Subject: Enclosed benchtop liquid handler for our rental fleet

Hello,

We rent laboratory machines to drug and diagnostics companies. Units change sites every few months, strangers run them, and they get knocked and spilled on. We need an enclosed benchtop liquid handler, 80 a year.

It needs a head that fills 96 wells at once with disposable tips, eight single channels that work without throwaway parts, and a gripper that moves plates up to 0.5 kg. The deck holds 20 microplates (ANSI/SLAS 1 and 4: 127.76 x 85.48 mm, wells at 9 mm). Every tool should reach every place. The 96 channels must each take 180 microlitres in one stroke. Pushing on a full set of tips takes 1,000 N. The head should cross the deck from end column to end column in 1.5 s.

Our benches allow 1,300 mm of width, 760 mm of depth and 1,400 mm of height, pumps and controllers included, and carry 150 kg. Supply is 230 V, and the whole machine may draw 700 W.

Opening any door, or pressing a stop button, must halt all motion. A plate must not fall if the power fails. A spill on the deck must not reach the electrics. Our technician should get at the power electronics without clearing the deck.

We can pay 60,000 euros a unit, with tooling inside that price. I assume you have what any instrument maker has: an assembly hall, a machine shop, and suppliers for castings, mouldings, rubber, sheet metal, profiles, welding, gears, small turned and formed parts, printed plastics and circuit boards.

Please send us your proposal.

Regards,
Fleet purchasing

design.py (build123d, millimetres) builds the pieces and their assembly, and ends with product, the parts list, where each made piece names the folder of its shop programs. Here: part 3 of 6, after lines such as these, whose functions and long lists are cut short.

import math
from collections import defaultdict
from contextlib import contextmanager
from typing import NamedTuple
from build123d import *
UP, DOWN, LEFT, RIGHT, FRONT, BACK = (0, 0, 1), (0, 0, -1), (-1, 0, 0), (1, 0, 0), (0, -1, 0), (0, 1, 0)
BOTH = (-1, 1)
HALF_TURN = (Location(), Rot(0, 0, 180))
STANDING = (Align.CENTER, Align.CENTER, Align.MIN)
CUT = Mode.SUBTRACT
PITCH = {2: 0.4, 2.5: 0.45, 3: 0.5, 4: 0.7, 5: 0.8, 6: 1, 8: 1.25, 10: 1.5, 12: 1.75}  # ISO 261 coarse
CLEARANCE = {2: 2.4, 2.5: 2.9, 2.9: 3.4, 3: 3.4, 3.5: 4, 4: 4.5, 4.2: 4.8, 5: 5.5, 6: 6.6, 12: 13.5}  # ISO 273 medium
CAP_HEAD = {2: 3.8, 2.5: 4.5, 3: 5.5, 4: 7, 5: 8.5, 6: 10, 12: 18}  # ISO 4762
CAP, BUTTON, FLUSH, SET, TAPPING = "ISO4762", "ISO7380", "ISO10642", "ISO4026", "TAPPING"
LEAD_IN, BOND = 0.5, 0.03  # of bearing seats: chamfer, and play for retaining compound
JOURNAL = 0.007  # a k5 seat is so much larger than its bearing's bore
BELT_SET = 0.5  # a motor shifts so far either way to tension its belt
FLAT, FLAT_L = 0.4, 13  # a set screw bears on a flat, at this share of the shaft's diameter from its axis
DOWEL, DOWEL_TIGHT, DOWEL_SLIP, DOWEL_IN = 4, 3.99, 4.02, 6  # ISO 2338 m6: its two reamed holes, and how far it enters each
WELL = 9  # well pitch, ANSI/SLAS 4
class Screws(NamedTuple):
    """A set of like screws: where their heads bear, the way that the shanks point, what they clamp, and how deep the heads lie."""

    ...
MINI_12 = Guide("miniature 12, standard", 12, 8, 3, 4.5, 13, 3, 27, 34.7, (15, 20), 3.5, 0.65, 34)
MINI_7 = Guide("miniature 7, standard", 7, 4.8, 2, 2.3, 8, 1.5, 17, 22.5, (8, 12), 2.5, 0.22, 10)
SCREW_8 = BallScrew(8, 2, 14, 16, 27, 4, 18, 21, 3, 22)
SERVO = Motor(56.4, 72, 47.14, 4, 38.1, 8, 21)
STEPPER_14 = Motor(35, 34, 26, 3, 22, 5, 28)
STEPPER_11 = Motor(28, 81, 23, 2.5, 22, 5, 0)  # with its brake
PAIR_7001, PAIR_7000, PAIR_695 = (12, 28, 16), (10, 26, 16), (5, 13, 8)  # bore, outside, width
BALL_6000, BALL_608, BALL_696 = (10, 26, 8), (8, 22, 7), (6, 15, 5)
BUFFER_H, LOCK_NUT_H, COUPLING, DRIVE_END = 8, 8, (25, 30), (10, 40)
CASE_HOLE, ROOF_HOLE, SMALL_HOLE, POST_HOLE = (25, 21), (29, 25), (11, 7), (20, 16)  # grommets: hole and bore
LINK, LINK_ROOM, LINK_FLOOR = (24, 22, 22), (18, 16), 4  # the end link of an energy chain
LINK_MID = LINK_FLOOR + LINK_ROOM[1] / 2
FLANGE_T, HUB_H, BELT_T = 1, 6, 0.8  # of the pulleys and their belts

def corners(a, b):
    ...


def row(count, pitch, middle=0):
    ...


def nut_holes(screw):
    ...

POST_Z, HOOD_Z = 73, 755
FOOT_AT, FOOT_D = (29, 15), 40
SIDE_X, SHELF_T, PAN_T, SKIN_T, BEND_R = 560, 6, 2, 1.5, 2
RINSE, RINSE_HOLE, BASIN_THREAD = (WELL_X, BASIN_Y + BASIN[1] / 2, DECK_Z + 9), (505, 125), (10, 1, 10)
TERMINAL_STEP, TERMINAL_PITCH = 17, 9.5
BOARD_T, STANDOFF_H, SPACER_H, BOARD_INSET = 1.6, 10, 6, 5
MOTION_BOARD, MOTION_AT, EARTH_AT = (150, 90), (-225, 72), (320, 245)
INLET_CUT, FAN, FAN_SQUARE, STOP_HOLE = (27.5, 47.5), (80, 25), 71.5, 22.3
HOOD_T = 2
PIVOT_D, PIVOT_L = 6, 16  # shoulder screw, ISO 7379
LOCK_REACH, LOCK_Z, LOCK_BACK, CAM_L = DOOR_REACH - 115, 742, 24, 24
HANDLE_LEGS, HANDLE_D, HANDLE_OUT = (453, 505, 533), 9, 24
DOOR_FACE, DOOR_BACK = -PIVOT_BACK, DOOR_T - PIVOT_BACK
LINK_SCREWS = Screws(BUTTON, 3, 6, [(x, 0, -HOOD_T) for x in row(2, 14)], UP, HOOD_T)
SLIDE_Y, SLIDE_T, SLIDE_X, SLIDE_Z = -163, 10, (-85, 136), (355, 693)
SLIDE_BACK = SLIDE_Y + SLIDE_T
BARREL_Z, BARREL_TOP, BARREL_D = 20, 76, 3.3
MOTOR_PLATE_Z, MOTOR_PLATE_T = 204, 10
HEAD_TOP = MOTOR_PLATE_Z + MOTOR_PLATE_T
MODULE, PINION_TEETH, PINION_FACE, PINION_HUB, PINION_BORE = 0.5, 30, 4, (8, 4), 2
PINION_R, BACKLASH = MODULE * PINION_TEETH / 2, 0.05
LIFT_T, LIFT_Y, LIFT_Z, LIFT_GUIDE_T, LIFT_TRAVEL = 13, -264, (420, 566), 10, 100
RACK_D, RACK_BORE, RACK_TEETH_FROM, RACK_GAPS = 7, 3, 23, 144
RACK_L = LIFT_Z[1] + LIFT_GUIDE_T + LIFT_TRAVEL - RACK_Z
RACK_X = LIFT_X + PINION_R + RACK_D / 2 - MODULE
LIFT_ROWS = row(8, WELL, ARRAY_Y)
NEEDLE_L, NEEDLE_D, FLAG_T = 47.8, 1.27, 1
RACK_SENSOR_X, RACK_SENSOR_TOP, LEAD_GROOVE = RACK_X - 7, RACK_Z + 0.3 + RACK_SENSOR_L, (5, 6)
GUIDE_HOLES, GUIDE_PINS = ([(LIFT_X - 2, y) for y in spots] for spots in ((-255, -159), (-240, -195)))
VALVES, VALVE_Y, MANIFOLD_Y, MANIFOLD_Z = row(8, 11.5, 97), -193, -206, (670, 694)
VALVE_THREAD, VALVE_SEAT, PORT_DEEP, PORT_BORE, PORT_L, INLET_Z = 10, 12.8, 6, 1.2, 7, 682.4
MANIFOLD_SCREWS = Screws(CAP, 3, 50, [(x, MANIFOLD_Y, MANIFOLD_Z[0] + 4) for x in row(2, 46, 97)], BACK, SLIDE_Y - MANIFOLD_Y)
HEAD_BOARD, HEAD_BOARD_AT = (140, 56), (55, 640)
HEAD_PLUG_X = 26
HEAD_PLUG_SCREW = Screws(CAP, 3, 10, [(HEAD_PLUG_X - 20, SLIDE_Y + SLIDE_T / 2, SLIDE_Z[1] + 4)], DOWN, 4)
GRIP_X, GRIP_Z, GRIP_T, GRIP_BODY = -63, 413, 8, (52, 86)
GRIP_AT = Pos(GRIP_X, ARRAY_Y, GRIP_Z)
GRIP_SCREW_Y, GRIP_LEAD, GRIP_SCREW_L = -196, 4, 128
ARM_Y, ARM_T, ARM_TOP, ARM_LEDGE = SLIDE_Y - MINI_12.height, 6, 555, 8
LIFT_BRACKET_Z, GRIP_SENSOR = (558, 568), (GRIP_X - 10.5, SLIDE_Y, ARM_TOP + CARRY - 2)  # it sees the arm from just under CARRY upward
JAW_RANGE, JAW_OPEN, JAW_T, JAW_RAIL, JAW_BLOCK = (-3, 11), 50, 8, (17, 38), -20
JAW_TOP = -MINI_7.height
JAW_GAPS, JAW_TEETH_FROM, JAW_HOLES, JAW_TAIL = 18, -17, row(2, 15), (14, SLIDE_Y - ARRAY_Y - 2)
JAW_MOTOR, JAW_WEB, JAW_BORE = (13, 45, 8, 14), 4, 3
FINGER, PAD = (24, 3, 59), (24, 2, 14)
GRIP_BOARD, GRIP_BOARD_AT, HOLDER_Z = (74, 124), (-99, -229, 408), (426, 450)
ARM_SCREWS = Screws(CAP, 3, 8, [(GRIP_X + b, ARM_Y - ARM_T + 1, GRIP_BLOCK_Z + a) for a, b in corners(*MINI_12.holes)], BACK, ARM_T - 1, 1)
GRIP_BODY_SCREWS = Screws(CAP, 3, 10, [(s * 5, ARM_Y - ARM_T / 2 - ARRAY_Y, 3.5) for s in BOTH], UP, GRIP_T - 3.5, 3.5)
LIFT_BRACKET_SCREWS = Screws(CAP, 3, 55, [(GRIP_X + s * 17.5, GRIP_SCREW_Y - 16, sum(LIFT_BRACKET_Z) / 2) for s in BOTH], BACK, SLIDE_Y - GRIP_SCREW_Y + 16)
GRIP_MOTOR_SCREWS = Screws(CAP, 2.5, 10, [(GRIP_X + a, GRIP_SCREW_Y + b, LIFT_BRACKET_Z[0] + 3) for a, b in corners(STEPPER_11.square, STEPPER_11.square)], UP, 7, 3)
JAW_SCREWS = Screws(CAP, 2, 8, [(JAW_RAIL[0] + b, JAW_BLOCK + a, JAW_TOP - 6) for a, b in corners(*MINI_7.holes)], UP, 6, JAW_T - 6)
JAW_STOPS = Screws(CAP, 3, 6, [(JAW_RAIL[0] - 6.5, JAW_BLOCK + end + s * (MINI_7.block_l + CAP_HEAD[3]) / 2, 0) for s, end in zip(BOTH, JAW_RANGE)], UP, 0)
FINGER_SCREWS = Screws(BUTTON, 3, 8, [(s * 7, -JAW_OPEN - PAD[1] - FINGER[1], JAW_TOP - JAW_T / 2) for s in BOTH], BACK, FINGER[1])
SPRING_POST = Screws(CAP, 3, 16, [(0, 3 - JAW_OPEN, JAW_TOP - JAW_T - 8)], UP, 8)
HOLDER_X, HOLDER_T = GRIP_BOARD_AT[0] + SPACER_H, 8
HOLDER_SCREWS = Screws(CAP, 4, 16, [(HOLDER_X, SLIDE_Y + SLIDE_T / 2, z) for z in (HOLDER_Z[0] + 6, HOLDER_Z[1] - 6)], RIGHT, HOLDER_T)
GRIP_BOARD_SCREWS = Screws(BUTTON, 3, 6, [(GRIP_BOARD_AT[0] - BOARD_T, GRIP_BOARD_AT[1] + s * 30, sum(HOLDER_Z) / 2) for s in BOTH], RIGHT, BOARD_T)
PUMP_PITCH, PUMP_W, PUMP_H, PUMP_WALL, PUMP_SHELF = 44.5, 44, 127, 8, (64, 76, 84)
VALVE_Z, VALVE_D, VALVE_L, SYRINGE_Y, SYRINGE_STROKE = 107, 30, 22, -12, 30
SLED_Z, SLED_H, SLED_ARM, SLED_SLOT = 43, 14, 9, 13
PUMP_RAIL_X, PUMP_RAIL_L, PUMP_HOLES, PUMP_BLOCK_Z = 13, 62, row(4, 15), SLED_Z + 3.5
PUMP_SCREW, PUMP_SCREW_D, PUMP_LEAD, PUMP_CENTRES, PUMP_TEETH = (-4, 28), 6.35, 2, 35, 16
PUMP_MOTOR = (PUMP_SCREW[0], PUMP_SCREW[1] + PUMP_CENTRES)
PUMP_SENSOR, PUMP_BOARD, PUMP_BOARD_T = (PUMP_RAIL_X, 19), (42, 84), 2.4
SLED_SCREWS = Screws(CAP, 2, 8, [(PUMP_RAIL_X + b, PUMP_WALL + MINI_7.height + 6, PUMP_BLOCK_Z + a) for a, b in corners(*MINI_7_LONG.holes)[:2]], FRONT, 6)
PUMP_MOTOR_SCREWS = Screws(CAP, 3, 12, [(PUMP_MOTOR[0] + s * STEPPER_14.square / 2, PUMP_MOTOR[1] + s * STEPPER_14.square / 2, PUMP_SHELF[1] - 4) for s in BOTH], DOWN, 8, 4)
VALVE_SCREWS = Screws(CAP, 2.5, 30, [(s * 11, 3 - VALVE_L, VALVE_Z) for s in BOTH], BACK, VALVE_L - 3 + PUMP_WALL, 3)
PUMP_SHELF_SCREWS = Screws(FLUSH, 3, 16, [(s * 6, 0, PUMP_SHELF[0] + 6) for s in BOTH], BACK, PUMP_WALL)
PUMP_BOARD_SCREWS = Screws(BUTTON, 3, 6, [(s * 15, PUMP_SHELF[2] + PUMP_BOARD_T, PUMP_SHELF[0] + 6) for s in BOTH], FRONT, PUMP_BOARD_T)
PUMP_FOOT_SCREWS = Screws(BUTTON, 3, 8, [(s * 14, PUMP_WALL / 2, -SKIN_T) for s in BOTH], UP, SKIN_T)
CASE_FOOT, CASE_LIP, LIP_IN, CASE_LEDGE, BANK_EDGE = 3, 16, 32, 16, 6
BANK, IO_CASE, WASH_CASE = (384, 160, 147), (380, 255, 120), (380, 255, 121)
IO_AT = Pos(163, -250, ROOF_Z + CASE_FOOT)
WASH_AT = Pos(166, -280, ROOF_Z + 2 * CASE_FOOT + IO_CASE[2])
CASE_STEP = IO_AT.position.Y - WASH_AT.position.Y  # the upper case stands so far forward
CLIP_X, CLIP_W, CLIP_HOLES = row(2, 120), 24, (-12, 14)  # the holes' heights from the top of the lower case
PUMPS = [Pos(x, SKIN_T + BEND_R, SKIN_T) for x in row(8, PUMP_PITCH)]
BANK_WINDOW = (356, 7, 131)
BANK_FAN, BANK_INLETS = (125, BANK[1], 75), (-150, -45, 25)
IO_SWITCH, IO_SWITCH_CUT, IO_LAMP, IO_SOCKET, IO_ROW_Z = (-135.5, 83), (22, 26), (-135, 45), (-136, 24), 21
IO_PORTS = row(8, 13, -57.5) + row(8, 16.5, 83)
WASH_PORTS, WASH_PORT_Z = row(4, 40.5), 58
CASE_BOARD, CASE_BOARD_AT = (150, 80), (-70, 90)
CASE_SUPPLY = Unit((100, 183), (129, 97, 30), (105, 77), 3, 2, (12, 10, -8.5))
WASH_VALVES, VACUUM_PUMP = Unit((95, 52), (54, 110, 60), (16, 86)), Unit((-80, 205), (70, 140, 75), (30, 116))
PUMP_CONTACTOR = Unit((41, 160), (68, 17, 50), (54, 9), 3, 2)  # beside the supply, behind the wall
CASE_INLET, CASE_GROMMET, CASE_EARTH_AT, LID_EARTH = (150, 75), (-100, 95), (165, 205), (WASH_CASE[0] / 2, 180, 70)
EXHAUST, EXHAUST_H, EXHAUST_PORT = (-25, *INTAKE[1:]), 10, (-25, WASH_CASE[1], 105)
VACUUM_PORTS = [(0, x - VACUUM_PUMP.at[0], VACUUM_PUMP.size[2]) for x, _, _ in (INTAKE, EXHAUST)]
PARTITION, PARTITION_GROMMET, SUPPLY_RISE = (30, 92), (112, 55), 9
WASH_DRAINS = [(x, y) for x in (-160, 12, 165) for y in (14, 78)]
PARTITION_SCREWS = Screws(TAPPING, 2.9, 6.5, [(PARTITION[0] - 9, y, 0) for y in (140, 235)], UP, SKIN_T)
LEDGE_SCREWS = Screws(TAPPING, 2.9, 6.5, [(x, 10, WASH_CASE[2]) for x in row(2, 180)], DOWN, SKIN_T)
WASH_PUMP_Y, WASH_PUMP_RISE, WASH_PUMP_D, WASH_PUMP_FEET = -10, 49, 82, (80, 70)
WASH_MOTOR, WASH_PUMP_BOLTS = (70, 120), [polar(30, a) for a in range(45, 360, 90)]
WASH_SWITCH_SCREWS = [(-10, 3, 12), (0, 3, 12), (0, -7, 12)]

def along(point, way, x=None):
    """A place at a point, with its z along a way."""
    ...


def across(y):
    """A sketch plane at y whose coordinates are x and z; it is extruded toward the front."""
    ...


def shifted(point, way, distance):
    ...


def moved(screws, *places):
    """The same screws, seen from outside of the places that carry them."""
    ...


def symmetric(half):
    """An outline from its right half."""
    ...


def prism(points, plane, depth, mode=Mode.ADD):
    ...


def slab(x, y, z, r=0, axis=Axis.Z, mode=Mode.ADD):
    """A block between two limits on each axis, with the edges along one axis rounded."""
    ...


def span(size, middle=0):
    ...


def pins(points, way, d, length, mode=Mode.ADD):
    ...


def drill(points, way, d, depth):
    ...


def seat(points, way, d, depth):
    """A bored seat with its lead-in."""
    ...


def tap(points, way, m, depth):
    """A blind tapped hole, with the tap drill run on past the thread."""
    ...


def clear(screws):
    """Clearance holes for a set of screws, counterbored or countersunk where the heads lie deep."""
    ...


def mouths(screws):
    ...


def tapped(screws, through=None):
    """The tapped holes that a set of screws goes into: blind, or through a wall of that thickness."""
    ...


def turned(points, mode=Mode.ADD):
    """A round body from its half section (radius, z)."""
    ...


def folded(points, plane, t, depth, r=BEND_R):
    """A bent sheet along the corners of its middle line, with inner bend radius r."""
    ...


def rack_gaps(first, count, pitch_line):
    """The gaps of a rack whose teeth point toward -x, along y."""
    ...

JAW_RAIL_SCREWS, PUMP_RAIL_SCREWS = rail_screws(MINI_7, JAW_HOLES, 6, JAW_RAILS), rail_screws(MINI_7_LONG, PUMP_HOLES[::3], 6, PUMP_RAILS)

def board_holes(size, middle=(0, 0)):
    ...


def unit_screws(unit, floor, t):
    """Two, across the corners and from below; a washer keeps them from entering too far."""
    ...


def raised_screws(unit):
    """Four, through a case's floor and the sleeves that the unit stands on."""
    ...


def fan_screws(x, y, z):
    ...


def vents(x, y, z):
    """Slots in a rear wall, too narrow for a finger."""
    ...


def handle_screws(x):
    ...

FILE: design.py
def make_lift_guide(sensors):
    """Guides the eight racks, and its two dowels set their mesh; the lower one also holds the home sensors, which look down."""
    with BuildPart() as guide:
        slab((SLIDE_X[1] + 0.5, RACK_X + 6.5), (LIFT_Y + 4, SLIDE_BACK - 1), (0, LIFT_GUIDE_T), 2)
        drill([(RACK_X, y, 0) for y in LIFT_ROWS], UP, RACK_D + 0.05, LIFT_GUIDE_T)
        drill([(x, y, 0) for x, y in GUIDE_HOLES], UP, CLEARANCE[3], LIFT_GUIDE_T)
        drill([(x, y, 0) for x, y in GUIDE_PINS], UP, DOWEL_SLIP, LIFT_GUIDE_T)
        if sensors:
            drill([(RACK_SENSOR_X, y, 0) for y in LIFT_ROWS], UP, 3, LIFT_GUIDE_T)
    return guide.part


def make_rack_flag():
    """Clamped under a rack by the needle's hub; at the top of the stroke it lies before the home sensor."""
    with BuildPart() as flag:
        slab((RACK_SENSOR_X - RACK_X - 2.5, 4), span(WELL - 1), (-FLAG_T, 0), 2)
        drill([(0, 0, 0)], DOWN, 4.2, FLAG_T)
    return flag.part


def make_rack():
    """A ground tube with teeth on one side; the liquid line runs through it and is sealed in the needle's hub."""
    with BuildPart() as rack:
        pins([(0, 0, 0)], UP, RACK_D, RACK_L)
        drill([(0, 0, 0)], UP, RACK_BORE, RACK_L)
        extrude(across(RACK_D / 2) * rack_gaps(RACK_TEETH_FROM, RACK_GAPS, MODULE - RACK_D / 2), amount=RACK_D, dir=FRONT, mode=CUT)
        tap([(0, 0, 0)], UP, 4, 7)
        tap([(0, 0, RACK_L)], DOWN, 4, 7)
    return rack.part


def make_pinion(bore):
    """Involute teeth from z = 0 up, the first on +x; the hub lies above them."""
    base, root, tip = PINION_R * math.cos(math.radians(20)), PINION_R - 1.25 * MODULE, PINION_R + MODULE
    involute = lambda r: math.sqrt((r / base) ** 2 - 1) - math.acos(base / r)
    half = lambda r: math.degrees((math.pi * MODULE / 2 - BACKLASH) / (2 * PINION_R) + involute(PINION_R) - involute(max(r, base)))
    with BuildPart() as pinion:
        with BuildSketch():
            with BuildLine():
                for a in row(PINION_TEETH, 360 / PINION_TEETH, 180 - 180 / PINION_TEETH):
                    flanks = [[polar(r, a + s * half(r)) for r in (root, PINION_R, tip)] for s in BOTH]
                    for flank in flanks:
                        ThreePointArc(*flank)
                    Line(flanks[0][2], flanks[1][2])
                    Line(flanks[1][0], polar(root, a + 360 / PINION_TEETH - half(root)))
            make_face()
        extrude(amount=PINION_FACE)
        pins([(0, 0, PINION_FACE)], UP, *PINION_HUB)
        drill([(0, 0, 0)], UP, bore, PINION_FACE + PINION_HUB[1])
        drill([(-PINION_HUB[0] / 2, 0, PINION_FACE + PINION_HUB[1] / 2)], RIGHT, 2, PINION_HUB[0])
    return pinion.part


def make_manifold():
    """Eight cartridge valves screw into it: each line comes in at the front, and leaves through the valve's seat below."""
    low, top = MANIFOLD_Z
    with BuildPart() as block:
        slab((VALVES[0] - 8, VALVES[-1] + 8), (MANIFOLD_Y, SLIDE_Y), MANIFOLD_Z)
        tap([(x, VALVE_Y, top) for x in VALVES], DOWN, 5, VALVE_SEAT - 2 * PITCH[5])
        for ports, way in (([(x, VALVE_Y, low) for x in VALVES], UP), ([(x, MANIFOLD_Y, INLET_Z) for x in VALVES], BACK)):
            tap(ports, way, 3, PORT_DEEP - 2 * PITCH[3])  # the fitting's ferrule seals on the flat bottom
            drill(ports, way, PORT_BORE, VALVE_Y - MANIFOLD_Y)
        clear(MANIFOLD_SCREWS)
    return block.part


# ---------------------------------------------------------------- gripper


def make_lift_bracket():
    low, top = LIFT_BRACKET_Z
    with BuildPart() as bracket:
        slab(span(44, GRIP_X), (GRIP_SCREW_Y - 16, SLIDE_Y), LIFT_BRACKET_Z)
        drill([(GRIP_X, GRIP_SCREW_Y, top)], DOWN, STEPPER_11.pilot + 0.1, 2.5)
        drill([(GRIP_X, GRIP_SCREW_Y, top)], DOWN, 7, top - low)
        clear(GRIP_MOTOR_SCREWS)
        clear(LIFT_BRACKET_SCREWS)
    return bracket.part


def make_gripper_arm():
    low, face, nose = GRIP_Z + GRIP_T, ARM_Y - ARM_T, GRIP_SCREW_Y - 9
    with BuildPart() as arm:
        prism([(ARM_Y, low), (ARM_Y, ARM_TOP), (nose, ARM_TOP), (nose, ARM_TOP - ARM_LEDGE), (face, ARM_TOP - ARM_LEDGE), (face, low)], Plane.YZ.offset(GRIP_X - MINI_12.block_w / 2), MINI_12.block_w)
        drill([(GRIP_X, GRIP_SCREW_Y, ARM_TOP)], DOWN, 10, ARM_LEDGE)
        clear(ARM_SCREWS)
        tapped(moved(GRIP_BODY_SCREWS, GRIP_AT))
    return arm.part


def make_gripper_body():
    with BuildPart() as body:
        slab(span(GRIP_BODY[0]), span(GRIP_BODY[1]), (0, GRIP_T), 3)
        drill([(0, 0, 0)], UP, JAW_MOTOR[2], GRIP_T)
        drill([(0, 0, GRIP_T)], DOWN, JAW_MOTOR[0] + 0.3, GRIP_T - JAW_WEB)
        clear(GRIP_BODY_SCREWS)
        tapped(JAW_RAIL_SCREWS, GRIP_T)
        tapped(moved(JAW_STOPS, *HALF_TURN), GRIP_T)
    return body.part


def make_jaw(teeth=True):
    """The front one: a rack under a rail block, with an arm across for the finger, and a tail that runs under the slide's nose.

    The other is turned half round.
    """
    tips, face, outer = PINION_R - MODULE, -JAW_OPEN - PAD[1], JAW_RAIL[0] + MINI_7.block_w / 2
    low = Plane.XY.offset(JAW_TOP - JAW_T)
    with BuildPart() as jaw:
        prism([(-FINGER[0] / 2, face), (outer, face), (outer, JAW_TAIL[1]), JAW_TAIL, (JAW_TAIL[0], 14, 3), (tips, 14), (tips, face + 10, 3), (-FINGER[0] / 2, face + 10)], low, JAW_T)
        if teeth:
            extrude(low * rack_gaps(JAW_TEETH_FROM, JAW_GAPS, PINION_R), amount=JAW_T, dir=UP, mode=CUT)
        clear(JAW_SCREWS)
        tapped(FINGER_SCREWS)
        tapped(SPRING_POST, JAW_T)
    return jaw.part


def make_finger():
    face = -JAW_OPEN - PAD[1]
    with BuildPart() as finger:
        slab(span(FINGER[0]), (face - FINGER[1], face), (JAW_TOP - FINGER[2], JAW_TOP), 2, Axis.Y)
        clear(FINGER_SCREWS)
    return finger.part


def make_finger_pad():
    with BuildPart() as pad:
        slab(span(PAD[0]), (-JAW_OPEN - PAD[1], -JAW_OPEN), (JAW_TOP - FINGER[2], JAW_TOP - FINGER[2] + PAD[2]), 2, Axis.Y)
    return pad.part


def make_board_holder():
    x, front = HOLDER_X, GRIP_BOARD_AT[1] - GRIP_BOARD[0] / 2
    with BuildPart() as holder:
        slab((x, x + HOLDER_T), (front, SLIDE_BACK), HOLDER_Z)
        clear(HOLDER_SCREWS)
        drill([(x, y, z) for _, y, z in GRIP_BOARD_SCREWS.heads], RIGHT, 3, HOLDER_T)
    return holder.part


def make_board(size, holes, t):
    """A bare circuit board, with its underside on z = 0."""
    with BuildPart() as board:
        slab(span(size[0]), span(size[1]), (0, t))
        drill([(x, y, 0) for x, y in holes], UP, 3.2, t)
    return board.part


BOARDS = {
    "Motion board": (MOTION_BOARD, board_holes(MOTION_BOARD), BOARD_T),
    "Head board": (HEAD_BOARD, board_holes(HEAD_BOARD), BOARD_T),
    "Controller board": (CASE_BOARD, board_holes(CASE_BOARD), BOARD_T),
    "Gripper board": (GRIP_BOARD, [(y - GRIP_BOARD_AT[1], z - GRIP_BOARD_AT[2]) for _, y, z in GRIP_BOARD_SCREWS.heads], BOARD_T),
    "Pump board": (PUMP_BOARD, [(x, 0) for x, _, _ in PUMP_BOARD_SCREWS.heads], PUMP_BOARD_T),
}

# ---------------------------------------------------------------- syringe pumps and roof cases


def make_pump_face():
    """The black front of a pump, with the sled's slot."""
    with BuildPart() as face:
        slab(span(PUMP_W), (0, PUMP_WALL), (0, PUMP_H))
        slab(span(SLED_SLOT), (0, PUMP_WALL), (SLED_Z - SYRINGE_STROKE - SLED_H / 2, SLED_Z + SLED_H / 2), 2, Axis.Y, CUT)
        drill([(0, 0, VALVE_Z)], BACK, 9, PUMP_WALL)
        drill([(x, 0, z) for x, _, z in VALVE_SCREWS.heads], BACK, CLEARANCE[2.5], PUMP_WALL)
        clear(PUMP_SHELF_SCREWS)
        tapped(PUMP_RAIL_SCREWS)
        tapped(PUMP_FOOT_SCREWS)
    return face.part


def make_pump_shelf():
    """Holds the lead screw's bearings, the motor and the board."""
    low, top, rear = PUMP_SHELF
    with BuildPart() as shelf:
        slab(span(PUMP_W), (PUMP_WALL, rear), (low, top))
        seat([(*PUMP_SCREW, top)], DOWN, PAIR_695[1] + BOND, PAIR_695[2])
        drill([(*PUMP_SCREW, top)], DOWN, 10.5, top - low)
        drill([(*PUMP_MOTOR, top)], DOWN, STEPPER_14.pilot + 2 * BELT_SET, top - low)
        drill([(*PUMP_SENSOR, top)], DOWN, 5, top - low)
        clear(PUMP_MOTOR_SCREWS)
        drill(PUMP_MOTOR_SCREWS.heads, DOWN, STEPPER_14.m + 2 * BELT_SET, PUMP_MOTOR_SCREWS.grip)
        tapped(PUMP_SHELF_SCREWS)
        tapped(PUMP_BOARD_SCREWS)
    return shelf.part


def make_pump_sled():
    """Rides on the rail, holds the nut, and reaches through the face to the syringe's plunger."""
    arm, back, (x, y), low = SLED_ARM / 2, PUMP_WALL + MINI_7.height, PUMP_SCREW, SLED_Z - SLED_H / 2
    wing, nose = PUMP_RAIL_X + MINI_7.block_w / 2, SYRINGE_Y - 8
    edge = [(-arm, nose), (arm, nose), (arm, back), (wing, back), (wing, back + 6), (arm - 1.5, back + 6, 2), (arm - 1.5, y + 7.5), (x - 7.5, y + 7.5), (x - 7.5, back), (-arm, back, 2)]
    with BuildPart() as sled:
        prism(edge, Plane.XY.offset(low), SLED_H)
        drill([(arm, back - 2, low)], UP, 4, SLED_H)  # frees the corner of the rail block
        drill([(x, y, low)], UP, 10, SLED_H)
        drill([(0, SYRINGE_Y, low)], UP, 5.1, SLED_H)
        drill([(0, nose, SLED_Z)], BACK, 3, 8)
        clear(SLED_SCREWS)
    return sled.part


def roof_screws(size):
    """Hold a case down on its feet, from below through the roof."""
    w, d, _ = size
    return Screws(TAPPING, 4.2, 13, [(x, d / 2 + y, -CASE_FOOT - HOOD_T) for x, y in corners(w - 50, d - 130)], UP, HOOD_T + CASE_FOOT)


def clip_screws(upper):
    """The clips' screws into the lower or the upper case, front and rear, seen from the lower one."""
    y, z = -upper * CASE_STEP, IO_CASE[2] + CLIP_HOLES[upper]
    ends = ((y - SKIN_T, BACK), (y + IO_CASE[1] + SKIN_T, FRONT))
    return [Screws(TAPPING, 2.9, 6.5, [(x, face, z) for x in CLIP_X], way, SKIN_T) for face, way in ends]


def make_case_clip():
    """Ties the walls of two stacked cases together, so that the lid between them needs no holes."""
    t, (low, high), level = SKIN_T, CLIP_HOLES, CASE_FOOT - SKIN_T / 2
    with BuildPart() as clip:
        folded([(t / 2, low - 8), (t / 2, level), (t / 2 - CASE_STEP, level), (t / 2 - CASE_STEP, high + 8)], Plane.YZ.offset(-CLIP_W / 2), t, CLIP_W, t)
        drill([(0, 0, low), (0, -CASE_STEP, high)], BACK, CLEARANCE[2.9], t)
    return clip.part


def lid_screws(size):
    w, d, _ = size
    return [Screws(TAPPING, 2.9, 6.5, [(s * w / 2, y, CASE_LIP - 6) for y in (40, d - 40)], (-s, 0, 0), SKIN_T) for s in BOTH]


def case_tray(size, ledge=0, r=BEND_R):
    """Front, floor and rear of a roof case in one sheet, with a lip on each side for the lid's screws; the front may end in a ledge at a height."""
    (w, d, h), t = size, SKIN_T
    inner, top = w / 2 - t, h - t - 0.5
    front = ledge - r - t - 1 if ledge else top
    folded([(t / 2, front), (t / 2, t / 2), (d - t / 2, t / 2), (d - t / 2, top)], Plane.YZ.offset(1 - inner), t, 2 * inner - 2)
    if ledge:
        folded([(t / 2, front), (t / 2, ledge - t / 2), (CASE_LEDGE, ledge - t / 2)], Plane.YZ.offset(t - inner), t, 2 * (inner - t), r)
    for s in BOTH:  # reliefs, in which the lips are bent up
        slab((s * (inner - t - BEND_R - 2), s * inner), span(d - 2 * LIP_IN + 4, d / 2), (0, t), mode=CUT)
    folded([(t / 2 - inner, CASE_LIP), (t / 2 - inner, t / 2), (inner - t / 2, t / 2), (inner - t / 2, CASE_LIP)], across(d - LIP_IN), t, d - 2 * LIP_IN)
    for screws in lid_screws(size):
        drill(mouths(screws), screws.way, 2.3, t)
    drill([(CASE_GROMMET[0], d, CASE_GROMMET[1])], FRONT, CASE_HOLE[0], t)


def case_electrics(size, *units):
    """Holes for a controller's mains inlet, board and bought units."""
    slab(span(INLET_CUT[0], CASE_INLET[0]), (size[1] - SKIN_T, size[1]), span(INLET_CUT[1], CASE_INLET[1]), 1, Axis.Y, CUT)
    drill([(x, y, 0) for x, y in board_holes(CASE_BOARD, CASE_BOARD_AT)], UP, 4.2, SKIN_T)
    drill([(*CASE_EARTH_AT, 0)], UP, 4, SKIN_T)
    for unit in units:
        clear(unit_screws(unit, 0, SKIN_T))


def make_bank_tray():
    with BuildPart() as tray:
        case_tray(BANK, BANK[2], BANK_EDGE)
        slab(span(BANK_WINDOW[0]), (0, SKIN_T), BANK_WINDOW[1:], 1, Axis.Y, CUT)
        clear(moved(PUMP_FOOT_SCREWS, *PUMPS))
        for x in (BANK_FAN[0], *BANK_INLETS):
            vents(x, *BANK_FAN[1:])
        clear(fan_screws(*BANK_FAN))
        drill(mouths(roof_screws(BANK)), UP, 3.3, SKIN_T)
    return tray.part


IO_SOCKET_SCREWS = Screws(BUTTON, 3, 6, [(IO_SOCKET[0] + s * 23.5, 0, IO_SOCKET[1]) for s in BOTH], BACK, SKIN_T)  # 25-pin D-sub


def make_io_tray():
    with BuildPart() as tray:
        case_tray(IO_CASE)
        case_electrics(IO_CASE, CASE_SUPPLY)
        slab(span(IO_SWITCH_CUT[0], IO_SWITCH[0]), (0, SKIN_T), span(IO_SWITCH_CUT[1], IO_SWITCH[1]), mode=CUT)
        slab(span(41, IO_SOCKET[0]), (0, SKIN_T), span(11, IO_SOCKET[1]), 2, Axis.Y, CUT)
        drill([(IO_LAMP[0], 0, IO_LAMP[1])], BACK, 5.2, SKIN_T)
        drill([(x, 0, IO_ROW_Z) for x in IO_PORTS], BACK, 8.2, SKIN_T)
        clear(IO_SOCKET_SCREWS)
        drill(mouths(roof_screws(IO_CASE)), UP, 3.3, SKIN_T)
        for screws in clip_screws(0):
            drill(mouths(screws), screws.way, 2.3, SKIN_T)
    return tray.part


def make_wash_tray():
    with BuildPart() as tray:
        case_tray(WASH_CASE, WASH_CASE[2] - SKIN_T)
        case_electrics(WASH_CASE, WASH_VALVES, VACUUM_PUMP)
        clear(raised_screws(CASE_SUPPLY))
        clear(raised_screws(PUMP_CONTACTOR))
        for screws in clip_screws(1):
            drill(mouths(moved(screws, WASH_AT.inverse() * IO_AT)), screws.way, 2.3, SKIN_T)
        clear(PARTITION_SCREWS)
        drill(mouths(LEDGE_SCREWS), DOWN, 2.3, SKIN_T)
        drill([(x, 0, WASH_PORT_Z) for x in WASH_PORTS], BACK, 12.5, SKIN_T)
        drill([EXHAUST_PORT], FRONT, 12.5, SKIN_T)
        drill([(x, y, 0) for x, y in WASH_DRAINS], UP, 6, SKIN_T)
    return tray.part

def make_wash_partition():
    """Keeps spray from the valves and hoses off the inlet and the supply."""
    (x, y), (w, d, h), t = PARTITION, WASH_CASE, SKIN_T
    rear, low = d - t - BEND_R - 0.5, t + 0.2
    with BuildPart() as wall:
        folded([(x, rear), (x, y), (w / 2 - 2 * t - BEND_R - 0.5, y)], Plane.XY.offset(low), t, h - t - 0.5 - low)
        slab(span(t, x), (y + 16, rear), (low, 2 * t + BEND_R + 2), mode=CUT)  # a relief, in which the foot is bent
        folded([(x - 16, 1.5 * t), (x, 1.5 * t), (x, CASE_LIP)], across(rear), t, rear - y - 18)
        drill(mouths(PARTITION_SCREWS), UP, 2.3, t)
        drill([(x - t / 2, *PARTITION_GROMMET)], RIGHT, SMALL_HOLE[0], t)
    return wall.part


WASH_PUMP_SCREWS = Screws(TAPPING, 4.2, 16, [(a, WASH_PUMP_Y + 95 + b, WASH_CASE[2] + 10) for a, b in corners(*WASH_PUMP_FEET)], DOWN, 10)


def make_case_lid(size, mains=True, pump=False):
    (w, d, h), t = size, SKIN_T
    with BuildPart() as lid:
        folded([(t / 2 - w / 2, 0), (t / 2 - w / 2, h - t / 2), (w / 2 - t / 2, h - t / 2), (w / 2 - t / 2, 0)], across(d), t, d, t)
        for screws in lid_screws(size):
            clear(screws)
        if mains:
            drill([LID_EARTH], LEFT, 4, t)
        else:  # the bank's lid ends behind the tray's rounded ledge, and only its sides run on to the front
            nose = [(-1, h - 4 - BANK_EDGE), (0, h - 4 - BANK_EDGE), (0, h - 4, BANK_EDGE - 1), (CASE_LEDGE + 0.5, h - 4), (CASE_LEDGE + 0.5, h), (-1, h)]
            prism(nose, Plane.YZ.offset(-w / 2), w, CUT)
        if pump:
            clear(LEDGE_SCREWS)
            drill(mouths(WASH_PUMP_SCREWS), DOWN, 3.3, t)
    return lid.part


# ---------------------------------------------------------------- bought parts, by their outsides


def stepped(*steps, bore=0):
    """A round body from its steps (diameter, from z, to z)."""
    low, high = min(step[1] for step in steps), max(step[2] for step in steps)
    with BuildPart() as body:
        for d, start, end in steps:
            pins([(0, 0, start)], UP, d, end - start)
        if bore:
            drill([(0, 0, low)], UP, bore, high - low)
    return body.part


def hexagon(flats, z, mode=Mode.ADD):
    prism([polar(flats / math.sqrt(3), a) for a in range(0, 360, 60)], Plane.XY.offset(z[0]), z[1] - z[0], mode)


def flatted(shaft, d, z):
    """The same shaft, with a flat on +x."""
    with BuildPart() as part:
        add(shaft)
        slab((FLAT * d, d), span(d), z, mode=CUT)
    return part.part


def make_screw(kind, m, length):
    cap = CAP_HEAD.get(m, 0) / 2
    head = {
        CAP: [(m / 2, 0), (cap, 0), (cap, 0.9 * m), (0.9 * cap, m), (0, m)],
        BUTTON: [(m / 2, 0), (0.95 * m, 0), (0.95 * m, 0.1 * m), (0.6 * m, 0.55 * m, 0.3 * m), (0, 0.55 * m)],
        FLUSH: [(m / 2, -0.62 * m), (1.12 * m, 0), (0, 0)],
        TAPPING: [(m / 2, 0), (0.95 * m, 0), (0.95 * m, 0.83 * m, 0.4 * m), (0, 0.83 * m)],
        SET: [(m / 2, 0), (0, 0)],
    }[kind]
    tip = (0.1 * m, 0.8 * m) if kind == TAPPING else (0.38 * m, 0.12 * m)
    with BuildPart() as screw:
        turned([(0, -length), (tip[0], -length), (m / 2, tip[1] - length), *head])
        hexagon((0.8 if kind == CAP else 0.55) * m, (head[-1][1] - 0.35 * m, head[-1][1]), CUT)
    return screw.part


def make_hex_nut(m, flats, height):
    with BuildPart() as nut:
        hexagon(flats, (0, height))
        drill([(0, 0, 0)], UP, m, height)
    return nut.part


def make_shoulder_screw():
    with BuildPart() as screw:
        add(stepped((5, -9.5, 0), (PIVOT_D, 0, PIVOT_L), (10, PIVOT_L, PIVOT_L + 4.5)))
        hexagon(3, (PIVOT_L + 2, PIVOT_L + 4.5), CUT)
    return screw.part


def make_o_ring(bore, cord):
    with BuildPart() as ring:
        Torus((bore + cord) / 2, cord / 2)
    return ring.part


def make_dowel(length):
    r = DOWEL / 2
    with BuildPart() as pin:
        turned([(0, 0), (r - 0.4, 0), (r, 0.4), (r, length - 0.4), (r - 0.4, length), (0, length)])
    return pin.part


def make_chain_link():
    """The end link of an energy chain; its crossbar snaps off, so that leads and tubes are laid in with their plugs on."""
    length, w, h = LINK
    with BuildPart() as link:
        slab(span(length), span(w), (0, h), 1, Axis.X)
        slab(span(length), span(LINK_ROOM[0]), span(LINK_ROOM[1], LINK_MID), 1, Axis.X, CUT)
        drill(mouths(LINK_SCREWS), UP, LINK_SCREWS.m, LINK_FLOOR)
    return link.part


def make_hose_fitting(hose, bore, jet=None):
    """Its hexagon seals on z = 0; a jet in its stem sets the flow."""
    m, _, deep = BASIN_THREAD
    with BuildPart() as fitting:
        add(stepped((m, -deep, 0), (hose + 4, 5, 18)))
        hexagon(14, (0, 5))
        drill([(0, 0, 18)], DOWN, bore, 16 + deep)
        drill([(0, 0, -deep)], UP, jet or bore, 2)
    return fitting.part


def make_levelling_foot():
    with BuildPart() as foot:
        turned([(0, 0), (FOOT_D / 2, 0), (FOOT_D / 2, 4), (FOOT_D / 2 - 5, 15, 9), (8, 17), (6, 19), (6, POST_Z + 30), (0, POST_Z + 30)])
        hexagon(17, (19, 27))
    return foot.part


def make_ring(size, outer):
    """One ring of a bearing."""
    bore, outside, width = size
    parting = bore + 0.32 * (outside - bore)
    return stepped((outside if outer else parting, 0, width), bore=parting + 0.55 if outer else bore)


def rail_section(guide, length, play, mode):
    w, h, track = guide.rail_w / 2 + play, guide.rail_h, guide.rail_w / 12
    half = [(w, 0), (w, 0.7 * h - track), (w - track, 0.7 * h), (w, 0.7 * h + track), (w, h + play)]
    prism(symmetric(half), Plane.YZ.offset(-length / 2), length, mode)


def make_rail(guide, length, holes):
    with BuildPart() as rail:
        rail_section(guide, length, 0, Mode.ADD)
        drill([(x, 0, 0) for x in holes], UP, CLEARANCE[guide.m], guide.rail_h)
        drill([(x, 0, guide.rail_h) for x in holes], DOWN, CAP_HEAD[guide.m] + 0.4, guide.sink)
    return rail.part


def make_rail_block(guide):
    with BuildPart() as block:
        slab(span(guide.block_l), span(guide.block_w), (guide.gap, guide.height))
        rail_section(guide, guide.block_l, 0.05, CUT)
        drill([(a, b, guide.height) for a, b in corners(*guide.holes)], DOWN, guide.m, guide.thread)
    return block.part


def make_ball_screw(screw, length, fixed, floating, drive):
    """The thread runs up from the fixed bearing's shoulder; below it lie the lock nut's thread and the drive end."""
    journal = fixed[2] + LOCK_NUT_H + 1
    shaft = stepped((drive[0], -drive[1], -journal), (fixed[0], -journal, 0), (screw.d, 0, length - 2), (floating[0] + 4, length - 2, length), (floating[0] + JOURNAL, length, length + floating[2] + 1))
    return flatted(shaft, drive[0], (-drive[1], FLAT_L - drive[1]))


def make_head_screw():
    (journal, _, width), end = BALL_696, HEAD_TOP + 16
    with BuildPart() as shaft:
        add(stepped((journal + JOURNAL, BARREL_TOP - width, MOTOR_PLATE_Z + width), (SCREW_8.d, BARREL_TOP, MOTOR_PLATE_Z), (journal, MOTOR_PLATE_Z + width, end)))
        rims = shaft.edges().filter_by(GeomType.CIRCLE).sort_by(Axis.Z)
        chamfer([rims[0], rims[-1]], LEAD_IN)
    return flatted(shaft.part, journal, (end - FLAT_L, end))


def make_pump_screw():
    (journal, _, width), top = PAIR_695, PUMP_SHELF[1]
    shaft = stepped((PUMP_SCREW_D, 6, top - width), (journal + JOURNAL, top - width, top), (journal, top, top + 16))
    return flatted(shaft, journal, (top + 16 - FLAT_L, top + 16))


def make_ball_nut(screw, standing=False):
    """The flange lies under z = 0, and the body runs up through the housing; or it stands on its flange."""
    flange = (0, screw.flange_t) if standing else (-screw.flange_t, 0)
    with BuildPart() as nut:
        add(stepped((screw.flange, *flange), (screw.body, flange[1], flange[0] + screw.length), bore=screw.d + 0.1))
        slab(span(screw.flange + 1), span(screw.flats), (flange[0], screw.length), mode=Mode.INTERSECT)
        drill([(x, y, flange[0]) for x, y in nut_holes(screw)], UP, CLEARANCE[screw.m], screw.flange_t)
    return nut.part


def make_lock_nut(d):
    with BuildPart() as nut:
        add(stepped((d + 4, 0, 3), (d + 8, 3, LOCK_NUT_H), bore=d))
        with PolarLocations(d / 2 + 4, 4):
            Box(3, 3, 2 * LOCK_NUT_H, mode=CUT)
    return nut.part


def make_coupling():
    d, length = COUPLING
    with BuildPart() as coupling:
        add(stepped((d, 0, 10), (d - 4, 10, length - 10), (d, length - 10, length), bore=SERVO.shaft))
        drill([(0, 0, length)], DOWN, DRIVE_END[0], length / 2 - 2)
        drill([(0, 0, z) for z in (5, length - 5)], BACK, 4, d / 2)
    return coupling.part


def make_motor(motor):
    """Its face is z = 0, and the body lies below. The large frame is bolted through its flange, the small ones are tapped."""
    side, holes = span(motor.side), [(a, b, 0) for a, b in corners(motor.square, motor.square)]
    with BuildPart() as case:
        slab(side, side, (-motor.length, 0), motor.side / 14)
        pins([(0, 0, 0)], UP, motor.pilot, 1.6)
        if motor.m == 4:
            drill(holes, DOWN, 5, 5)
            for x, y, _ in holes:
                slab(span(15, 1.13 * x), span(15, 1.13 * y), (-motor.length, -5), 4, mode=CUT)
        else:
            drill(holes, DOWN, motor.m, 4.5)
        add(make_rotor(motor.shaft, motor.side / 2, motor.length, 2, 0.05), mode=CUT)
    return case.part


def make_rotor(shaft, d, length, reach, play=0):
    return stepped((d + 2 * play, -0.6 * length - play, play - 8), (shaft + 2 * play, -8, reach))


def make_d_shaft(shaft, d, length, reach):
    return flatted(make_rotor(shaft, d, length, reach), shaft, (max(reach - FLAT_L, 2), reach))


def make_gear_motor(motor, shaft, web):
    """Its nose ends on z = 0."""
    d, length, nose, _ = motor
    with BuildPart() as case:
        add(stepped((d, -web - length, -web), (nose, -web, 0)))
        add(make_rotor(shaft, d / 2, length, 1, 0.05), mode=CUT)
    return case.part


def pulley_radius(belt, teeth):
    """Over the teeth, which the belt's cords lie a little above."""
    return belt[0] * (teeth / math.pi - 0.22) / 2


def pulley_hub(belt):
    """How high the hub begins, above a boss and the two flanges."""
    return 3 * FLANGE_T + belt[1] + 1


def make_pulley(belt, teeth, bore):
    r, hub = pulley_radius(belt, teeth), pulley_hub(belt)
    with BuildPart() as pulley:
        add(stepped((bore + 2, 0, FLANGE_T), (2 * r + 3, FLANGE_T, 2 * FLANGE_T), (2 * r, 2 * FLANGE_T, hub - FLANGE_T), (2 * r + 3, hub - FLANGE_T, hub), (bore + 8, hub, hub + HUB_H), bore=bore))
        drill([(*polar(r, 360 * k / teeth), 2 * FLANGE_T) for k in range(teeth)], UP, 0.6 * belt[0], belt[1] + 1)
        drill([(0, 0, hub + HUB_H / 2)], RIGHT, 3, bore / 2 + 4)
    return pulley.part


def make_belt(belt, wheels):
    """It runs anticlockwise round wheels (x, y, radius); one with a negative radius bears on its back."""
    with BuildPart() as loop:
        for grow, mode in ((BELT_T, Mode.ADD), (0, CUT)):
            circles = [(Vector(x, y), r + grow - (BELT_T if r < 0 else 0)) for x, y, r in wheels]
            runs = []
            for (a, ra), (b, rb) in zip(circles, circles[1:] + circles[:1]):
                out = (b - a).normalized().rotate(Axis.Z, -math.degrees(math.acos((ra - rb) / (b - a).length)))
                runs.append(Edge.make_line(a + out * ra, b + out * rb))
            wraps = [Edge.make_tangent_arc(run @ 1, run % 1, on @ 0) for run, on in zip(runs, runs[1:] + runs[:1])]
            extrude(Pos(0, 0, 2 * FLANGE_T + 0.5) * Face(Wire(runs + wraps)), amount=belt[1], dir=UP, mode=mode)
    return loop.part


def make_unit(unit):
    """A drive, filter or the like: a case with a row of terminals on a step, tapped from below."""
    length, w, h = unit.size
    with BuildPart() as case:
        slab(span(length), span(w), (0, h), 1)
        slab((length / 2 - TERMINAL_STEP, length / 2), span(w), (h / 2, h), mode=CUT)
        drill([((length - TERMINAL_STEP) / 2, y, h / 2) for y in row(unit.terminals, TERMINAL_PITCH)], DOWN, 5, 3)
        drill([(a, b, 0) for a, b in corners(*unit.holes)], UP, unit.m, unit.enters)
    return case.part


def make_vacuum_pump():
    with BuildPart() as pump:
        add(make_unit(VACUUM_PUMP))
        drill(VACUUM_PORTS, DOWN, 6, 8)
    return pump.part


def terminal_strip(supply):
    """Where a supply's terminals begin, and the middle and the width of their strip."""
    width = supply.terminals * TERMINAL_PITCH
    return supply.size[0] / 2 - TERMINAL_STEP, 3 + (width - supply.size[1]) / 2, width + 1.5


def make_supply(supply):
    """An enclosed power supply, after its data sheet."""
    (length, w, h), (edge, side, strip), (*grid, middle) = supply.size, terminal_strip(supply), supply.vents
    block, x, ends = (edge, length / 2 - 2), edge + TERMINAL_STEP / 2, row(supply.terminals, TERMINAL_PITCH, side)
    with BuildPart() as case:
        slab((-length / 2, edge), span(w), (0, h))
        slab(span(length), span(w), (0, 1.5))
        slab(block, span(strip, side), (0, h - 13))
        for y in row(supply.terminals + 1, TERMINAL_PITCH, side):
            slab(block, span(1.5, y), (0, h - 5))
        pins([(x, y, h - 13) for y in ends], UP, 0.7 * TERMINAL_PITCH, 2.5)
        with Locations(*[(x, y, h - 10.5) for y in ends]):
            Box(0.6 * TERMINAL_PITCH, 1, 1.6, mode=CUT)
        pins([(edge, w / 2 - 5, h / 2)], RIGHT, 5, 4)  # trims the voltage
        with Locations((middle, 0, h)), GridLocations(8, 8, *grid):
            Cylinder(2.5, 2, mode=CUT)
        if supply.fan:
            with BuildSketch(Plane.XY.offset(h)), Locations(((supply.fan - length) / 2 + 8, 0)):
                for share in (1, 0.78, 0.56):
                    Circle(share * supply.fan / 2)
                    Circle(share * supply.fan / 2 - 4, mode=CUT)
                Rectangle(supply.fan, 3, mode=CUT)
                Rectangle(3, supply.fan, mode=CUT)
            extrude(amount=-1, mode=CUT)
        drill([(a, b, 0) for a, b in corners(*supply.holes)], UP, supply.m, supply.enters)
    return case.part


def make_terminal_cover(supply):
    (length, _, h), (edge, side, strip) = supply.size, terminal_strip(supply)
    with BuildPart() as cover:
        slab((edge + 0.3, length / 2), span(strip, side), (h - 1.7, h - 0.5))
        slab((length / 2 - 1.2, length / 2), span(strip, side), (h - 7.5, h - 0.5))
    return cover.part


def make_fan():
    side, t = FAN
    with BuildPart() as fan:
        slab(span(side), span(side), (0, t), 4)
        drill([(0, 0, 0)], UP, side - 3.6, t)
        drill([(a, b, 0) for a, b in corners(FAN_SQUARE, FAN_SQUARE)], UP, 4, t)
        pins([(0, 0, 0)], UP, 35, t - 2)
        slab(span(side - 2), span(3), (0, 3))
        with Locations(*[Rot(0, 0, 360 * k / 7) * Pos(26, 0, 13) * Rot(50, 0, 0) for k in range(7)]):
            Box(20, 18, 1.2)
    return fan.part


def make_snap_in(bezel, cut, depth, mouth):
    """A switch or inlet whose barbs catch behind a case's wall; its bezel lies on z = 0."""
    with BuildPart() as part:
        slab(span(bezel[0]), span(bezel[1]), (0, 3), 1.5)
        slab(span(cut[0] - 0.3), span(cut[1] - 0.3), (-depth, 0), 1.2)
        prism(symmetric([(cut[0] / 2 + 0.4, -SKIN_T), (cut[0] / 2 - 0.3, -8)]), across(4), 8)
        if mouth:  # IEC 60320 C14
            prism(symmetric([(12.3, -21.5), (12.3, -10), (8, -5.5)]), Plane.XY.offset(-13), 16, CUT)
            for x, y in ((-7, -15), (7, -15), (0, -11)):
                slab(span(2, x), span(4, y), (-13, -1))
        w, middle = (17, 14) if mouth else (bezel[0] - 9, 0)
        prism([(middle - w / 2, 3), (middle + w / 2, 3), (middle + w / 2, 4), (middle, 4.5), (middle - w / 2, 7.5)], Plane.YZ.offset(-w / 2), w)
    return part.part


def make_d_sub(shell, holes):
    """Its flange lies against the wall's inside at z = 0, with a thread at each end."""
    with BuildPart() as socket:
        slab(span(holes + 6), span(12.5), (-6, 0), 1)
        prism(symmetric([(shell / 2 - 0.7, -3.9, 2), (shell / 2 + 0.7, 3.9, 2)]), Plane.XY, 6)
        drill([(s * holes / 2, 0, 0) for s in BOTH], DOWN, 3, 6)
        slab(span(shell), span(8), (-11, -6))
    return socket.part


def make_panel_coupling():
    with BuildPart() as coupling:
        add(stepped((6, -24, -12), (12, -12, 0), (15, 6, 14)))
        hexagon(17, (0, 6))
        drill([(0, 0, 14)], DOWN, 8, 12)
        drill([(0, 0, 14)], DOWN, 3.2, 38)
    return coupling.part


def make_round_socket():
    with BuildPart() as socket:
        turned([(0, -12), (4, -12), (4, 0), (6, 0), (6, 10, 2), (2, 10), (2, 2), (0, 2)])
    return socket.part


def make_grommet(hole, bore, t):
    return stepped((hole + 4, 0, 2), (hole, -t, 0), (hole + 1.2, -t - 2, -t), bore=bore)


def make_handle():
    """A bow with a third leg; its feet lie on the door's face."""
    low, middle, top = HANDLE_LEGS
    y = DOOR_FACE - HANDLE_OUT + HANDLE_D / 2
    with BuildPart() as handle:
        with BuildLine() as path:
            FilletPolyline((0, DOOR_FACE, low), (0, y, low), (0, y, top), (0, DOOR_FACE, top), radius=12)
        with BuildSketch(across(DOOR_FACE)):
            with Locations((0, low)):
                Circle(HANDLE_D / 2)
        sweep(path=path.line)
        pins([(0, DOOR_FACE, middle)], FRONT, HANDLE_D - 1, HANDLE_OUT - HANDLE_D / 2)
        drill(mouths(handle_screws(0)), FRONT, 4, 9)
    return handle.part


def make_lock_barrel():
    with BuildPart() as barrel:
        pins([(0, 0, -20)], UP, 16, 20)
        slab(span(20), span(14), (-20, 0), mode=Mode.INTERSECT)
        turned([(0, 0), (10.5, 0), (10.5, 4, 1.5), (0, 4)])
        drill([(0, 0, 4)], DOWN, 11.1, 24)
    return barrel.part


def make_lock_plug():
    with BuildPart() as plug:
        add(stepped((13, -LOCK_BACK, -20.1), (11, -20.1, 4.1), (14, 4.1, 7)))
        slab(span(1.6), span(6.5), (-9, 7), mode=CUT)
    return plug.part


def make_lock_cam():
    with BuildPart() as cam:
        slab(span(12), (-7, CAM_L), (-LOCK_BACK - 2, -LOCK_BACK), 4)
        hexagon(7, (-LOCK_BACK - 5, -LOCK_BACK - 2))
    return cam.part


def make_head_plug():
    """The loom's plug on top of the slide, with a lug for its screw."""
    x, top = HEAD_PLUG_X, SLIDE_Z[1]
    with BuildPart() as plug:
        slab((x - 26, x + 12), (SLIDE_Y, SLIDE_BACK), (top, top + 4))
        slab(span(26, x), (-190, SLIDE_BACK - 3), (top + 4, top + 36), 2, Axis.Y)
        clear(HEAD_PLUG_SCREW)
    return plug.part


def make_pump_valve():
    """Three ports: syringe below, needle on the right; the left one takes the tube from the user's bottle of system liquid."""
    with BuildPart() as valve:
        with Locations(along((0, 0, VALVE_Z), FRONT)):
            Cylinder(VALVE_D / 2, VALVE_L, align=STANDING)
        fillet(valve.edges().filter_by(GeomType.CIRCLE).sort_by(Axis.Y)[0], 1.5)
        drill([(0, 0, VALVE_Z)], FRONT, 8.1, VALVE_L - 4)
        clear(VALVE_SCREWS)
        for angle in (-90, 45, 135):
            x, z = polar(1, angle)
            drill([(0, SYRINGE_Y, VALVE_Z)], (x, 0, z), 1.5, VALVE_D / 2)
            drill([(9 * x, SYRINGE_Y, VALVE_Z + 9 * z)], (x, 0, z), 6, VALVE_D / 2)
    return valve.part


def make_valve_plug():
    """Joins the syringe's port to one of the other two; it fits the motor's D shaft one way only."""
    with BuildPart() as plug:
        pins([(0, -0.1, VALVE_Z)], FRONT, 8, VALVE_L - 4.2)
        add(along((0, 0, VALVE_Z), FRONT, RIGHT) * flatted(stepped((4.05, 0, 6.5)), 4.05, (0, 6.5)), mode=CUT)
        for way in (DOWN, (1, 0, 1)):
            drill([(0, SYRINGE_Y, VALVE_Z)], way, 1.5, 4)
    return plug.part


def make_valve_motor():
    with BuildPart() as motor:
        add(stepped((28, -40, 0)))
        drill([(s * 11, 0, 0) for s in BOTH], DOWN, 2.5, 4.5)
        add(make_rotor(4, 12, 40, 1, 0.05), mode=CUT)
    return motor.part


def make_valve_shaft():
    return flatted(make_rotor(4, 12, 40, PUMP_WALL + 6), 4, (PUMP_WALL - 1, PUMP_WALL + 6))


def make_syringe_nut():
    port = VALVE_Z - VALVE_D / 2
    with BuildPart() as nut:
        pins([(0, 0, port)], UP, 6, 6)
        hexagon(11, (port - 8, port))
        drill([(0, 0, port - 8)], UP, 1.5, 14)
    return nut.part


def make_wash_pump_head():
    """Its axis is z, toward the front; the ports lie left and right."""
    r = WASH_PUMP_D / 2
    with BuildPart() as head:
        turned([(0, -40), (r, -40), (r, -8, 4), (r - 8, -4), (0, -4)])
        slab(span(34), (-22, 18), (-4, 12), 6)
        pins([(-r - 1, 0, -4)], RIGHT, 21, 2 * r + 2)
        for s in BOTH:
            pins([(s * (r - 13), 0, -4)], (s, 0, 0), 25, 14)
        drill([(0, y, 12) for y in (13, -17)], DOWN, 5, 5)
        drill([(0, s * 31, -4) for s in BOTH], DOWN, 9, 6)
        drill([(x, y, -4) for x, y in WASH_PUMP_BOLTS], DOWN, 10, 2)
        drill([(x, y, -4) for x, y in WASH_PUMP_BOLTS], DOWN, CLEARANCE[4], 36)
        drill(WASH_SWITCH_SCREWS, DOWN, 3, 8)
        drill([(-r - 1, 0, -4)], RIGHT, 12, 2 * r + 2)
    return head.part


def make_hose_clip():
    """A worm-drive clip round a 10 mm hose on its barb; the screw's housing lies on -y."""
    with BuildPart() as clip:
        pins([(0, 0, 0)], UP, 15.4, 8)
        pins([(-6, -10, 4)], RIGHT, 8, 12)
        pins([(6, -10, 4)], RIGHT, 7, 4)
        drill([(0, 0, 0)], UP, 14, 8)
    return clip.part


def make_wash_pump_motor():
    with BuildPart() as motor:
        pins([(0, 0, -40)], DOWN, *WASH_MOTOR)
        drill([(x, y, -40) for x, y in WASH_PUMP_BOLTS], DOWN, 4, 8)
    return motor.part


def make_wash_pump_base():
    with BuildPart() as base:
        top = WASH_CASE[2] + 10
        slab(span(95), span(96, WASH_PUMP_Y + 95), (top - 10, top), 8)
        axis, end = WASH_CASE[2] + WASH_PUMP_RISE, WASH_PUMP_Y + 40 + WASH_MOTOR[1]
        slab(span(40), (WASH_PUMP_Y + 55, end), (top, top + 12))
        pins([(0, end - 16, axis)], BACK, WASH_MOTOR[0] + 4, 20)
        drill([(0, end, axis)], FRONT, WASH_MOTOR[0], 150)
        clear(WASH_PUMP_SCREWS)
    return base.part

# ---------------------------------------------------------------- the list of pieces

PLATE, SHEET, EXTRUDED = "aluminium 6061-T6", "aluminium 5052-H32", "aluminium 6063-T6"
ACETAL, BRASS, STAINLESS, WIRE = "acetal (POM)", "brass C360", "stainless steel 303", "stainless steel 304"
PALE, WHITE, DARK, BLACK, GREY, BRIGHT = "#cfcdcb paint", "#d6d6d6 paint", "#4e4f55 paint", "#1b1b1d paint", "#77776f paint", "aluminium"

pieces, shapes = {}, {}


def made(name, shape, material, finish, **more):
    shapes[name], pieces[name] = shape, {"folder": name.lower().replace(" ", "_"), "material": material, "finish": finish, **more}


def bought(name, shape, sold_as, material=None, finish=None, grams=None, threads=None, **more):
    entry = {"bought": sold_as, "material": material, "finish": finish, "grams": grams, "threads": threads, **more}
    shapes[name], pieces[name] = shape, {key: value for key, value in entry.items() if value}


def thread(d, start, way, length, male=False, pitch=None):
    return {"male": male, "d": d, "pitch": pitch or PITCH[d], "from": start, "to": shifted(start, way, length)}


def stud(d, low, high, pitch=None):
    return [thread(d, (0, 0, low), UP, high - low, True, pitch)]


def nut_thread(d, high, pitch=None):
    return [thread(d, (0, 0, 0), UP, high, False, pitch)]
